# 500 mL separatory funnel

## Who needs it, and why
- Teaching and research labs that shake two liquids that do not mix, let them settle and run off the lower one.
- Users watch the boundary between the layers, so they must see it down to the tap.

## Volume and price
- 5,000 a year, middle price.

## Goals
- Takes a 500 mL charge, with at least 150 mL left free for shaking.
- Marks every 50 mL up to 500, true within 5%.
- Layers can be parted to within 0.5 mL.
- 500 mL of water drains in 90 s or less.
- One twist of the hand takes the tap from full flow to shut. It holds any setting and needs no more than 200 N mm.
- The stopper seals without grease and pulls out with 30 N or less.
- The tap lasts ten years of courses without new parts in contact with the liquid.

## Must fit
- Rests in support rings of 70 to 90 mm inside diameter, lowered in from above with the tap fitted.
- Mouth: 24/29 ground joint to ISO 383 (24.0 mm at the rim, 1:10, 29 mm long).
- Outlet enters flasks with 14/23 joints, 12.2 mm at their narrow end.

## Limits
- At most 400 mm high with its stopper, and 115 mm wide.
- At most 300 g empty, since it is shaken by hand.

## Loads and surroundings
- Liquids up to 1.5 times as dense as water; common solvents and acids.
- Vapour pressure up to 0.2 bar while shaken, with a hand on the stopper.
- Side knocks of 50 N on the tap.
- Used at room temperature; sterilised at 121 °C with the stopper out and the tap loosened.

---

## What the brief comes down to

The vessel needs at least 650 mL of room and a narrow, visible way down to the tap. It must hang in a ring, and be light enough to shake. Full of the densest liquid it weighs about 1 kg (0.25 kg of funnel, 0.75 kg of liquid). The hardest piece is the tap: it must seal against solvents, turn easily and survive knocks.

## Decisions

**1. A pear with a long cone.** A straight tube that uses the full 400 mm has some 250 mm left for its body, after the tap, socket and stopper. For 650 mL it is then 58 mm wide inside, and drops through a 70 mm ring. A sphere rests well, but its floor is shallow: with 10 mL left, the boundary is about 56 mm wide. In a cone of 35° included angle it is about 29 mm, so a misread level costs a quarter as much. The flank of the pear also seats in any ring from 70 to 90 mm. The bulb is 101.9 mm across.

**2. Borosilicate glass 3.3, about 1.8 mm thick.** It is clear, and stands solvents, acids and 121 °C. The bulb has about 45,000 mm² of wall. At 3 mm that is 45,000 × 3 × 0.00223 = 301 g, over the limit before any other piece is added. As drawn, the bulb is about 187 g. At 0.2 bar the hoop stress is 0.02 × 51 / 1.78 = 0.6 MPa.

**3. A turning key, not a needle valve.** A screwed needle throttles finely but takes several turns to shut, too slow when the boundary arrives. A cross-drilled key shuts in a quarter turn. Its 4 mm bore loses the ports at about 37°, and at 90° there is 5.9 mm of closed land between bore and port.

The bore follows from draining. At a mean head of 140 mm, water leaves at 1.66 m/s; with a discharge coefficient of 0.7, 4 mm passes 14.6 mL/s and 500 mL takes about 35 s. A 2 mm bore would take about 140 s.

**4. A ground glass key.** A PTFE key needs no grease, but it creeps when left tight, and grit scores it. Over ten years of courses I prefer glass on glass, tapered 1:10 so that wear is taken up by sinking the key. The price is grease in contact with the sample, and a key that can seize if stored dry.

**5. A rubber ring as the key's spring.** If wear and thinning grease take 0.005 mm a side, a 1:10 key must sink 0.1 mm to stay seated. A bare nut would lose its pull. A 10 × 2.5 mm O-ring squeezed by 0.3 mm keeps two thirds of its squeeze. I estimate its pull at 15 N, still to be tested. It seals no liquid.

The cone ends 4 mm short of the washer, and the nut has 1.5 mm of room beyond the tail, so the key can follow its seat.

**6. A washer that turns with the key.** If the O-ring dragged on the still barrel while the key turned, it could unwind the nut. Two flats on the tail, 8.0 mm apart, drive a washer with an 8.1 mm slot. Sliding then happens between washer and barrel.

**7. A plastic stopper.** Ground glass in the mouth would want grease. A polypropylene cone yields slightly and seals dry. Its head stays 2.5 mm above the rim, so the taper seats first.

**8. A tap that passes the ring.** With the handle along the stem, the tap reaches 32.5 mm from the funnel's axis on one side and about 30 mm on the other. It goes through a 70 mm ring.

## Where to cut the glass into pieces

The body is four pieces fused into one, each made the way that suits it:

- **Bulb:** blown in a turned mould. Equal gobs in one mould hold nearly the same, so one printed scale can serve all 5,000. Corners are rounded.
- **Socket:** tooled from tube. Its seam is 1.5 mm below the taper, so the taper is ground after fusing.
- **Barrel:** tooled from heavy tube with two arms. The arms hold the seams 32 mm above and 24 mm below the key's axis, away from the seat, which can be ground while the barrel is loose.
- **Stem:** cut from 9.5 mm drawn tube with a 1.5 mm wall; its tip is ground at 40°.

The facing ends match in bore and outside diameter at every seam.

The other pieces:

- **Key:** hot pressed with handle, thread and flats, then drilled from both sides and ground. This asks for a coarse thread and no sharp inside corners.
- **Washer, nut, stopper:** injection moulded in polypropylene, which stands 121 °C. The nut comes off an unscrewing core.
- **Bought:** the O-ring, in FKM.

## Order of assembly

1. Fuse the socket to the bulb.
2. Fuse the stem to the barrel, then the barrel to the bulb.
3. Print the scale and anneal the body; the same heat fires the enamel.
4. Grind the socket and the stem's tip. Lap the key into its own barrel and wash out the grit.
5. Grease the key and push it in from the wide end.
6. Add the washer, then the O-ring.
7. Screw on the nut until it touches the ring, then 54° more: 0.3 mm at 2 mm pitch.
8. Seat the stopper and test for leaks.

## Check against the brief

- **Free room, 150 mL:** met. There is about 725 mL up to the neck, so 225 mL stays free.
- **Marks within 5%:** to be tested on blown bulbs. They are placed from the nominal inside shape.
- **Parting to 0.5 mL:** to be tested. The passage is about 5 mm wide just above the barrel, so a 2 mm misreading is 0.04 mL; the key's bore holds 0.16 mL. Seeing the boundary down to the tap is met: the glass there is clear and unprinted.
- **Draining in 90 s:** to be tested; worked at about 35 s.
- **Tap action:** shut in a quarter turn, met. Torque and holding are to be tested; I estimate 130 N mm to start it and 110 to keep it turning, or up to 170 with stiff grease. An overtightened nut makes it stiff: another 54° doubles the squeeze, and at 30 N of pull the key takes about 220 N mm, over the 200 allowed. A fixed stop would keep the nut from following wear, so the instructions must give its setting.
- **Stopper, dry and 30 N:** to be tested; estimated at 23 N.
- **Ten years:** to be tested. Once the key has sunk more than 0.5 mm, it begins to narrow the ports.
- **Rings:** met, 70 to 90 mm. With the handle across, the tap must be steered about 3 mm off centre through the smallest.
- **24/29 mouth:** met on diameter, taper and length. The rim has a 0.5 mm lead-in, since a sharp glass rim chips. A taper that stopped 29 mm below the rim would be 0.5 mm short, so it is ground to 29.5 mm below, which gives the full 29 mm.
- **14/23 flasks:** met; the 9.5 mm stem leaves 2.7 mm at the narrow end.
- **Size:** met, 358 mm high (limit 400) and 101.9 mm wide (limit 115).
- **Mass:** met, about 250 g (limit 300).
- **0.2 bar:** to be tested. The push on the stopper is 0.02 × 452 mm² = 9 N. It is no pressure closure: cooling loosens it and vapour can lift it, so the hand stays on.
- **Knocks of 50 N:** to be tested. At the nut's end, 50 × 14.2 / 80 mm³ gives 9 MPa in the tail, and perhaps 13 with the notch. The thread's root beside the washer is weaker: with a core of about 8 mm, 50 × 11.7 / 50 mm³ gives 12 MPa before its notch. At the handle's tip, 50 × 12.4 / 50 mm³ gives about 12 MPa. The upper arm, which carries the whole tap, then sees up to 50 × 41.5 / 148 mm³ = 14 MPa in bending, with twisting on top. All of these exceed the 7 MPa usually allowed in borosilicate 3.3 for lasting loads. Before release, either a higher value must be justified for brief knocks, or the tail, handle and upper arm must be made thicker.
- **Solvents and acids:** to be tested for long contact with the stopper. Hydrofluoric acid and hot alkali are barred. FKM swells in acetone and ethyl acetate, so the O-ring comes off before such a rinse.
- **121 °C:** to be tested, with the stopper out and the nut slack.
- **Price:** not costed.

Three habits go into the instructions: tighten the nut only 54° past touching the ring, store the key loose, and catch the washer when the key is drawn.

design.py (build123d, millimetres) builds the pieces and their assembly, and ends with product, the parts list, where each made piece names the folder of its shop programs. Its other words: bodies: what moves as one, the first standing still; joins: how the copies of a body hold; joints: a tree, each at 0 in the pose drawn; after: joints that move first; holds_by: the pair that keeps a setting, or hand, or load; loose: taken away before the rest moves; order: each copy with the way it comes from, and how far; show: about six seconds of the product at work; stands: false if it is held, hung or bolted down; mounted: what a wall, door or bench holds; comes_out: pulls right out; yearly: how many are made in a year; spec: the ratings, loads, sizes and flows of such a product.

FILE: design.py
"""Squibb separatory funnel, 500 mL, with a glass stopcock and a plastic stopper."""
import math

from build123d import *


# A profile is a list of (r, z), or (r, z, R) where the corner is rounded.
TAPER = 1 / 10  # ground cones, on the diameter
WALL, DRAFT, ROOT_R = 2, 1, 0.5  # mouldings
ON_BASE = (Align.CENTER, Align.CENTER, Align.MIN)

# Heights above the stem's tip
STEM_SEAM, KEY_Z, CONE_SEAM, NECK_SEAM, RIM_Z = 54, 78, 110, 318, 349

# Socket NS 24/29 (ISO 383), z from its rim
NS_D, NS_LENGTH, LEAD_IN = 24, 29, 0.5
SOCKET_LENGTH = RIM_Z - NECK_SEAM
NECK_R, NECK_BORE_R, BEAD_R, BEAD_H = 13.4, 11, 16.2, 6
MOUTH = (NS_D / 2 + LEAD_IN, 0)
SOCKET_OUTER = [(NECK_R, -SOCKET_LENGTH), (14.4, -BEAD_H, 0.8), (BEAD_R, 0.5 - BEAD_H, 1.2),
                (BEAD_R, -1.8, 1.5), (14.6, 0, 1.5), MOUTH]

# Bulb, z from its lower seam; the wall thickens at the tip and is about 1.8 elsewhere
BULB_LENGTH, CONE_R, CONE_BORE_R = NECK_SEAM - CONE_SEAM, 9, 6.3
BULB_OUTER = [(CONE_R, 0), (42.3, 105, 250), (55.8, 160, 45), (25.5, 189.5, 8), (18, 192.5, 4),
              (16.5, 205.5, 4), (NECK_R, BULB_LENGTH - 0.8, 1), (NECK_R, BULB_LENGTH)]
BULB_INNER = [(CONE_BORE_R, 0), (6.6, 4, 6), (10, 10, 20), (40.5, 105.3, 250), (53.8, 159.5, 43), (24.5, 188, 6),
              (16.2, 191, 6), (14.7, 204, 2.5), (NECK_BORE_R, BULB_LENGTH - 2.4, 2), (NECK_BORE_R, BULB_LENGTH)]
MARKS_ML = range(50, 501, 50)
TICK_LONG, TICK_SHORT, TICK_START = 15, 8, -87  # they start at this angle from +x
TICK_DEPTH, TICK_R = 0.05, 1.6  # enamel lines 0.8 wide, fired onto the uncut wall; drawn as a faint round engraving

# Stem
STEM_D, STEM_WALL, TIP_ANGLE = 9.5, 1.5, 40
TIP_LAND = 0.8

# Stopcock barrel, its seat 14.5 at the wide end, z along the key from the bore toward the handle
SEAT_D, BARREL_HALF, BORE_D = 14.5, 16, 4
BARREL_OUTER = [(8.2, -BARREL_HALF), (9.75, -14.8, 1.5), (9.75, -11.5, 1.5), (8.4, -10.3, 1), (9.4, 9.8, 1),
                (11.25, 10.8, 1.2), (11.25, 14.8, 1.5), (8.6, BARREL_HALF)]

# Its arms, z from the key's axis
UPPER_ARM, LOWER_ARM = Plane.YZ, Plane.ZY
ARM_ROOT, ARM_UP, ARM_DOWN, SEAL_FILLET = 5, CONE_SEAM - KEY_Z, KEY_Z - STEM_SEAM, 1.5
UPPER_OUTER = [(5.3, ARM_ROOT), (6.5, 24, 25), (CONE_R, ARM_UP)]
UPPER_INNER = [(BORE_D / 2, 0), (BORE_D / 2, 9, 5), (CONE_BORE_R, ARM_UP - 2, 5), (CONE_BORE_R, ARM_UP)]
LOWER_OUTER = [(STEM_D / 2, ARM_ROOT), (STEM_D / 2, ARM_DOWN)]
LOWER_INNER = [(BORE_D / 2, 0), (BORE_D / 2, 10, 5), (STEM_D / 2 - STEM_WALL, ARM_DOWN)]

# Washer, O-ring and nut, placed along the key; the nut's z runs from its face
THREAD_D, THREAD_PITCH, THREAD_GRIP = 10, 2, 6.5  # round thread: it strips at 850 N, fingers give 150
FLAT, FLAT_PLAY, WASHER_PLAY = 4, 0.05, 0.25  # two ground flats on the tail turn the washer within 2 degrees
WASHER_D, WASHER_T, WASHER_EDGE = 16.5, 1.5, 0.5
RING_CORD, RING_SQUEEZE = 2.5, 0.3  # the key's spring, drawn round: squeezed 12 %, it pulls with 15 N; it seals nothing
RECESS, RECESS_R = 0.5, 7.5  # the O-ring's seat in the nut's face
NUT_DEPTH = RECESS + THREAD_GRIP + 1.5  # room beyond the tail to take the nut up
WASHER_AT = -BARREL_HALF - WASHER_T
RING_AT = WASHER_AT - (RING_CORD - RING_SQUEEZE) / 2
NUT_AT = WASHER_AT - (RING_CORD - RING_SQUEEZE) + RECESS
NUT_R, NUT_LENGTH, FLUTES, FLUTE_R = 8.3, 10, 24, 0.7
NUT_OUTER = [(NUT_R, 0), (NUT_R - 0.1, 2.6, 3), (7.3, 4.8, 4), (7.1, NUT_LENGTH, 0.6), (0, NUT_LENGTH)]
NUT_BORE = [(RECESS_R, 0), (RECESS_R - 0.1, RECESS, 0.4), (THREAD_D / 2 + LEAD_IN / 2, RECESS),
            (THREAD_D / 2, RECESS + LEAD_IN), (THREAD_D / 2, NUT_DEPTH, ROOT_R)]
FLUTE_PATH = [(9.1, 2), (7.6, 4.8), (7.3, NUT_LENGTH + 0.5)]

# Key, z as the barrel's
GREASE = 0.005  # film on the seat
KEY_SMALL = -BARREL_HALF + 4  # the cone ends short of the washer, so the nut always draws it in
KEY_LARGE = BARREL_HALF + 1.3
SHOULDER = 1.5  # the length and root radius of the slope that leads the cone into its seat
TAIL_END, TAIL_CHAMFER = NUT_AT - RECESS - THREAD_GRIP, 0.7
RELIEF_AT, RELIEF_R, RELIEF_DEPTH = -BARREL_HALF + 1, 2, 0.1  # each flat runs out into a round, unground hollow
SINK_AT, SINK_D = SEAT_D / 2, 6.6  # countersinks open the bore to 5 at the cone: the key may seat 0.5 off
HANDLE_AT, HANDLE_R, HANDLE_LENGTH, HANDLE_BLEND = 28.5, 4, 38, 2
KEY_NECK = [(5.2, 19.3, 2.5), (5, 23.5, 6), (3, HANDLE_AT)]

# Stopper NS 24/29, z from the socket's rim
WEDGE = 0.0026  # the cone's press a side, which the hand sets; an undersize cone seats up to 2 deeper
HEAD_AT, HEAD_T, HEAD_LENGTH, HEAD_TURN = 2.5, 6.5, 44, 6
HEAD_WIDTH, HEAD_SIDE_R, HEAD_FLOOR = 31, 30, HEAD_AT + WALL
RIBS, RIB_PITCH, RIB_R = 5, 2, 0.6


def socket_r(z):
    return (NS_D + TAPER * z) / 2


def seat_r(z):
    return (SEAT_D + TAPER * (z - BARREL_HALF)) / 2


def socket_inner(stock=0):
    cone = [(socket_r(z) - stock, z) for z in (-NS_LENGTH - LEAD_IN, -LEAD_IN)]  # its full length, below the lead-in
    return [(NECK_BORE_R, -SOCKET_LENGTH), *cone, MOUTH]


def seat(stock=0):
    small, large = ((seat_r(z) + LEAD_IN, z) for z in (-BARREL_HALF, BARREL_HALF))
    return [small, *((seat_r(z) - stock, z) for z in (LEAD_IN - BARREL_HALF, BARREL_HALF - LEAD_IN)), large]


def key_cone(stock=0):
    return [(seat_r(z) - GREASE + stock, z) for z in (KEY_SMALL, KEY_LARGE)]


def turned(profile):
    """The solid between a profile and the Z axis."""
    ends = [(0, row[1]) for row in (profile[-1], profile[0]) if row[0]]
    with BuildPart() as solid:
        with BuildSketch(Plane.XZ) as section:
            Polygon(*[row[:2] for row in profile + ends], align=None)
            for r, z, radius in (row for row in profile if len(row) == 3):
                fillet(section.vertices().sort_by_distance((r, z, 0))[0], radius)
        revolve(axis=Axis.Z)
    return solid.part


def radius_at(solid, z):
    return abs(solid.find_intersection_points(Axis((0, 0, z), (0, 1, 0)))[0][0].Y)


def ticks():
    """Radius, height and length of each tick: the level of its volume above the shut key."""
    room, glass = turned(BULB_INNER), turned(BULB_OUTER)
    held, z, marks = turned(UPPER_INNER).volume, 0, []
    for ml in MARKS_ML:
        while held < ml * 1000:
            area = math.pi * radius_at(room, z + 0.5) ** 2
            held, z = held + area, z + 1
        level = round(z - (held - ml * 1000) / area, 1)
        marks.append((radius_at(glass, level), level, TICK_SHORT if ml % 100 else TICK_LONG))
    return marks


def make_bulb():
    glass = turned(BULB_OUTER)
    with BuildPart() as bulb:
        add(glass)
        add(turned(BULB_INNER), mode=Mode.SUBTRACT)
        for r, z, length in ticks():
            lean = math.degrees(math.atan(radius_at(glass, z + 0.5) - radius_at(glass, z - 0.5)))
            with BuildSketch(Plane.XZ.rotated((0, 0, TICK_START))), Locations((r, z)):
                with PolarLocations(TICK_R - TICK_DEPTH, 1, -lean):
                    Circle(TICK_R)
            revolve(axis=Axis.Z, revolution_arc=math.degrees(length / r), mode=Mode.SUBTRACT)
    return bulb.part


def make_socket():
    with BuildPart() as socket:
        add(turned(SOCKET_OUTER))
        add(turned(socket_inner()), mode=Mode.SUBTRACT)
    return socket.part


def make_barrel():
    with BuildPart() as barrel:
        add([turned(BARREL_OUTER), UPPER_ARM * turned(UPPER_OUTER), LOWER_ARM * turned(LOWER_OUTER)])
        fillet(barrel.edges().filter_by(GeomType.BSPLINE), SEAL_FILLET)
        add([turned(seat()), UPPER_ARM * turned(UPPER_INNER), LOWER_ARM * turned(LOWER_INNER)], mode=Mode.SUBTRACT)
    return barrel.part


def make_stem():
    with BuildPart() as stem:
        with BuildSketch():
            Circle(STEM_D / 2)
            Circle(STEM_D / 2 - STEM_WALL, mode=Mode.SUBTRACT)
        extrude(amount=STEM_SEAM)
        split(bisect_by=Plane(Location((STEM_D / 2 - TIP_LAND, 0, 0), (0, TIP_ANGLE, 0))))
    return stem.part


def pressed_key(stock=0):
    """Tail, cone, neck and handle, before the bore is drilled."""
    tail = [(THREAD_D / 2 - TAIL_CHAMFER, TAIL_END), (THREAD_D / 2, TAIL_END + TAIL_CHAMFER),
            (THREAD_D / 2, KEY_SMALL - SHOULDER, SHOULDER)]
    handle = [(HANDLE_R, end * HANDLE_LENGTH / 2, HANDLE_R - 0.5) for end in (-1, 1)]
    with BuildPart() as key:
        add(turned(tail + key_cone(stock) + KEY_NECK))
        with BuildSketch(Plane.YZ):  # flats and their reliefs
            with Locations((FLAT + stock, TAIL_END)):
                Rectangle(RELIEF_R, RELIEF_AT - TAIL_END, align=Align.MIN)
            with Locations((FLAT - RELIEF_DEPTH + RELIEF_R, RELIEF_AT)):
                Circle(RELIEF_R)
            mirror(about=Plane.YZ)
        extrude(amount=THREAD_D, both=True, mode=Mode.SUBTRACT)
        add(Pos(0, 0, HANDLE_AT) * UPPER_ARM.location * turned(handle))
        fillet(key.edges(Select.NEW), HANDLE_BLEND)
    return key.part


def make_key():
    with BuildPart() as key:
        add(pressed_key())
        with Locations(UPPER_ARM.offset(SINK_AT), LOWER_ARM.offset(SINK_AT)):  # the bore lies along the handle
            CounterSinkHole(BORE_D / 2, SINK_D / 2, SINK_AT, counter_sink_angle=90)
    return key.part


def make_washer():
    with BuildPart() as washer:
        add(turned([(WASHER_D / 2, z, WASHER_EDGE) for z in (0, WASHER_T)]))
        with BuildSketch():
            Circle(THREAD_D / 2 + WASHER_PLAY)
            Rectangle(WASHER_D, 2 * (FLAT + FLAT_PLAY), mode=Mode.INTERSECT)
        extrude(amount=WASHER_T, mode=Mode.SUBTRACT)
    return washer.part


def make_o_ring():
    with BuildPart() as ring:
        Torus((THREAD_D + RING_CORD) / 2, RING_CORD / 2)
    return ring.part


def make_nut():
    with BuildPart() as flute:
        for r, z in FLUTE_PATH:
            with BuildSketch(Plane.XY.offset(z)), Locations((r, 0)):
                Circle(FLUTE_R)
        loft(ruled=True)
    with BuildPart() as nut:
        add(turned(NUT_OUTER))
        with PolarLocations(0, FLUTES, start_angle=180 / FLUTES):
            add(flute.part, mode=Mode.SUBTRACT)
        add(turned(NUT_BORE), mode=Mode.SUBTRACT)
    return nut.part


def head_plan(inset):
    """The stopper's head from above: bowed sides and flat ends."""
    with BuildSketch() as plan:
        Rectangle(HEAD_LENGTH - 2 * inset, HEAD_LENGTH)
        for side in (-1, 1):
            with Locations((0, side * (HEAD_SIDE_R - HEAD_WIDTH / 2))):
                Circle(HEAD_SIDE_R - inset, mode=Mode.INTERSECT)
        fillet(plan.vertices(), 2 * ROOT_R)
    return plan.sketch


def make_stopper():
    """One open cup: flat under the head, so that it wipes clean, and cored from above, so that it shuts in no air."""
    mouth_r, floor = socket_r(0) + WEDGE, WALL - NS_LENGTH
    cone = [(socket_r(-NS_LENGTH) + WEDGE, -NS_LENGTH, WALL / 2), (mouth_r, 0), (mouth_r + 0.05, HEAD_AT)]
    hollow = [(socket_r(floor) - WALL, floor, WALL / 2), (socket_r(HEAD_FLOOR) - WALL, HEAD_FLOOR)]
    with BuildPart() as stopper:
        with BuildSketch(Plane.XY.offset(HEAD_AT)):
            add(head_plan(0))
        extrude(amount=HEAD_T, taper=DRAFT)
        with BuildSketch(Plane.XY.offset(HEAD_FLOOR)):
            add(head_plan(WALL))
        extrude(amount=HEAD_T, taper=-DRAFT, mode=Mode.SUBTRACT)
        fillet(stopper.edges().group_by(Axis.Z)[-1], ROOT_R)
        fillet(stopper.edges().filter_by_position(Axis.Z, HEAD_FLOOR - 0.1, HEAD_FLOOR + 0.1), ROOT_R)
        add(turned(cone))
        add(turned(hollow), mode=Mode.SUBTRACT)
        for (r, z), radius in ((cone[-1], ROOT_R), (hollow[-1], WALL)):
            fillet(stopper.edges().sort_by_distance((0, r, z))[0], radius)
        with Locations((0, 0, HEAD_AT)), GridLocations(HEAD_LENGTH - RIB_R, RIB_PITCH, 2, RIBS):  # grip ribs on both ends
            Cone(RIB_R, RIB_R - 0.1, HEAD_T - ROOT_R, align=ON_BASE)
    return stopper.part


if __name__ == "__main__":
    cock = Location((0, 0, KEY_Z), (0, 90, 180))
    assembly = Compound(children=[
        Pos(0, 0, CONE_SEAM) * make_bulb(),  # Bulb-1
        Pos(0, 0, RIM_Z) * make_socket(),  # Socket-1
        cock * make_barrel(),  # Barrel-1
        make_stem(),  # Stem-1
        cock * make_key(),  # Key-1
        cock * Pos(0, 0, WASHER_AT) * make_washer(),  # Washer-1
        cock * Pos(0, 0, RING_AT) * make_o_ring(),  # O-ring-1
        cock * Pos(0, 0, NUT_AT) * Rot(180, 0, 0) * make_nut(),  # Nut-1
        Pos(0, 0, RIM_Z) * Rot(0, 0, HEAD_TURN) * make_stopper(),  # Stopper-1
    ])

GLASS = {"material": "borosilicate glass 3.3", "finish": "clear"}
THREAD = {"d": THREAD_D, "pitch": THREAD_PITCH}
TAIL_THREAD = {**THREAD, "male": True, "from": [0, 0, TAIL_END], "to": [0, 0, WASHER_AT]}
NUT_THREAD = {**THREAD, "male": False, "from": [0, 0, RECESS], "to": [0, 0, NUT_DEPTH]}

# Travels: the nut lets go of the O-ring, then leaves the tail; O-ring, key and stopper come clear
NUT_FREE, NUT_OFF = (360 * way / THREAD_PITCH for way in (RING_SQUEEZE, THREAD_GRIP))
RING_OFF, KEY_OUT, STOPPER_OUT = WASHER_AT - TAIL_END + 1, BARREL_HALF - TAIL_END + 2, NS_LENGTH + 6
RING_Z = 208  # where a support ring of 80 mm meets the cone


def handled(joint, grip, at, hold, *by):
    return {"joint": joint, "grip": grip, "at": at, "hold": hold, "by": by, "source": "worked"}


# The O-ring pulls the key in with 15 N: the greased cone then drags with 90 N mm, the washer with 20
TAP = handled("tap", "Key-1", [HANDLE_AT, 0, KEY_Z + HANDLE_LENGTH / 3], "Barrel-1",
              ["Key-1", "Barrel-1"], ["Washer-1", "Barrel-1"], "O-ring-1", "grease")
KEY = handled("key", "Key-1", [HANDLE_AT, 0, KEY_Z], "Barrel-1", ["Key-1", "Barrel-1"], "grease")
NUT = handled("nut", "Nut-1", [NUT_AT - THREAD_GRIP, 0, KEY_Z], "Key-1", ["Nut-1", "O-ring-1"], ["Nut-1", "Key-1"])
RING = handled("ring", "O-ring-1", [RING_AT, 0, KEY_Z + THREAD_D / 2 + RING_CORD], "Barrel-1", ["O-ring-1", "Key-1"])
STOPPER = handled("stopper.slide", "Stopper-1", [0, -HEAD_WIDTH / 2, RIM_Z + HEAD_AT + HEAD_T / 2], "Socket-1", ["Stopper-1", "Socket-1"])

product = {
    "name": "Squibb separatory funnel, 500 mL",
    "yearly": 5000,
    "pieces": {
        "Bulb": {"folder": "bulb", **GLASS},
        "Socket": {"folder": "socket", **GLASS},  # its ground cone is matt
        "Barrel": {"folder": "barrel", **GLASS},
        "Stem": {"folder": "stem", **GLASS},
        "Key": {"folder": "key", **GLASS, "threads": [TAIL_THREAD]},
        "Washer": {"folder": "washer", "material": "PP", "finish": "#2f55b0 plastic"},
        "O-ring": {"bought": f"ORING {THREAD_D}x{RING_CORD}", "material": "rubber FKM", "finish": "black rubber"},  # 55 Shore A
        "Nut": {"folder": "nut", "material": "PP", "finish": "#2c2f86 plastic", "threads": [NUT_THREAD]},
        "Stopper": {"folder": "stopper", "material": "PP", "finish": "#dcdcdc plastic"},
    },
    "bodies": {"funnel": ["Bulb-1", "Socket-1", "Barrel-1", "Stem-1"], "washer": ["Washer-1"], "key": ["Key-1"],
               "ring": ["O-ring-1"], "nut": ["Nut-1"], "stopper": ["Stopper-1"]},
    "joins": [["Socket-1", "Bulb-1", "weld"], ["Barrel-1", "Bulb-1", "weld"], ["Stem-1", "Barrel-1", "weld"]],
    "joints": [
        # Washer, key, O-ring and nut turn all round as one, with the nut on
        {"name": "tap", "type": "hinge", "on": "funnel", "moves": "washer", "at": [0, 0, KEY_Z], "axis": [1, 0, 0],
         "holds_by": ["Key-1", "Barrel-1"]},
        # The key draws out of washer and barrel; the washer, which is then loose, stays in its place
        {"name": "key", "type": "slide", "on": "washer", "moves": "key", "at": [0, 0, KEY_Z], "axis": [1, 0, 0],
         "range": [0, KEY_OUT], "comes_out": True, "after": {"nut": NUT_OFF, "ring": RING_OFF}},
        {"name": "ring", "type": "slide", "on": "key", "moves": "ring", "at": [RING_AT, 0, KEY_Z], "axis": [-1, 0, 0],
         "range": [0, RING_OFF], "comes_out": True, "after": {"nut": NUT_OFF}},
        # The nut tightens until the O-ring is squeezed 24 %
        {"name": "nut", "type": "screw", "on": "key", "moves": "nut", "at": [NUT_AT, 0, KEY_Z], "axis": [-1, 0, 0],
         "pitch": THREAD_PITCH, "range": [-NUT_FREE, NUT_OFF], "comes_out": True, "holds_by": ["Nut-1", "O-ring-1"]},
        {"name": "stopper", "type": "turn-slide", "on": "funnel", "moves": "stopper", "at": [0, 0, RIM_Z], "axis": [0, 0, 1],
         "range": [0, STOPPER_OUT], "loose": True, "holds_by": ["Stopper-1", "Socket-1"]},
    ],
    "order": [
        {"put": ["Bulb-1"]},
        {"put": ["Socket-1"], "from": [0, 0, 1], "travel": 20},
        {"group": "stopcock", "steps": [{"put": ["Barrel-1"]}, {"put": ["Stem-1"], "from": [0, 0, -1], "travel": 20}]},
        {"put": ["@stopcock"], "from": [0, 0, -1], "travel": 20},
        # The fused body is now printed and annealed, then its socket and tip are ground
        {"put": ["Key-1"], "from": [1, 0, 0], "travel": 50},  # lapped into this barrel, washed and greased
        {"put": ["Washer-1"], "from": [-1, 0, 0], "travel": 15},
        {"put": ["O-ring-1"], "from": [-1, 0, 0], "travel": 15},
        {"put": ["Nut-1"], "from": [-1, 0, 0], "travel": 15},  # screwed on by 3.25 turns
        {"put": ["Stopper-1"], "from": [0, 0, 1], "travel": STOPPER_OUT},
    ],
    "show": [{"move": {"tap": 90}, "seconds": 1.2}, {"move": {"stopper.slide": STOPPER_OUT}, "seconds": 1.2},
             {"move": {"tap": 0}, "seconds": 1.2}, {"move": {"tap": 90}, "seconds": 1.2},
             {"move": {"stopper.slide": 0}, "seconds": 1.2}],
    "stands": False,
    "mounted": ["Bulb-1"],  # it only rests in a support ring, and is lifted out to be shaken
    "spec": {
        "size": [102, 102, 358], "grams": 250,
        "mates": [["Socket-1", "NS 24/29 socket"], ["Stopper-1", "NS 24/29 cone"]],
        "wetted": ["Bulb-1", "Socket-1", "Barrel-1", "Stem-1", "Key-1", "Stopper-1"],
        # It is used at room temperature, and autoclaved with the stopper out and the nut slack
        "meets": ["water", "ethanol", "solvents", "autoclave"], "range_c": [5, 121], "bar": 0.2,
        "flows": [{"of": "water", "bar": 0.02, "in": [0, 0, NECK_SEAM - 10], "out": [0, 0, STEM_D + 2], "bore": BORE_D,
                   "open": {"tap": 0, "stopper.slide": STOPPER_OUT}, "shut": {"tap": 90}}],
        "acts": [
            {"act": "close the tap", **TAP, "from": 0, "to": 90, "curve": [[0, 0], [2, 130], [8, 110], [90, 110]]},
            {"act": "ground joint: pull the stopper", **STOPPER, "from": 0, "to": STOPPER_OUT,
             "curve": [[0, 0], [0.01, 23], [0.05, 0.1], [STOPPER_OUT, 0.1]]},
            {"act": "ground joint: seat the stopper", **STOPPER, "from": STOPPER_OUT, "to": 0,
             "curve": [[STOPPER_OUT, -0.1], [0.05, -0.1], [0, 35]]},
            {"act": "lift out of the ring, full, to shake", "mate": "support ring", "from": 0, "to": RING_Z, "grip": "Socket-1",
             "at": [0, 0, RIM_Z - NS_LENGTH / 2], "by": ["weight"], "curve": [[0, 0], [1, 7.4], [RING_Z, 7.4]], "source": "worked"},
            {"act": "open the tap to vent or drain", **TAP, "from": 90, "to": 0, "curve": [[90, 0], [88, 130], [82, 110], [0, 110]]},
            {"act": "unscrew the nut", **NUT, "from": 0, "to": NUT_OFF, "curve": [[0, 0], [3, 50], [NUT_FREE, 5], [NUT_OFF, 5]]},
            {"act": "slip off the O-ring", **RING, "from": 0, "to": RING_OFF, "curve": [[0, 0.2], [RING_OFF, 0.2]]},
            {"act": "ground joint: draw the key to clean it", **KEY, "from": 0, "to": KEY_OUT,
             "curve": [[0, 0], [0.1, 10], [1, 0.5], [KEY_OUT, 0.2]]},
            {"act": "ground joint: seat the greased key", **KEY, "from": KEY_OUT, "to": 0, "curve": [[KEY_OUT, 0.2], [1, 0.5], [0, 10]]},
            {"act": "slip on the O-ring", **RING, "from": RING_OFF, "to": 0, "curve": [[RING_OFF, 0.2], [0, 0.2]]},
            {"act": "tighten the nut", **NUT, "from": NUT_OFF, "to": 0, "curve": [[NUT_OFF, 5], [NUT_FREE, 5], [0, 60]]},
        ],
    },
}
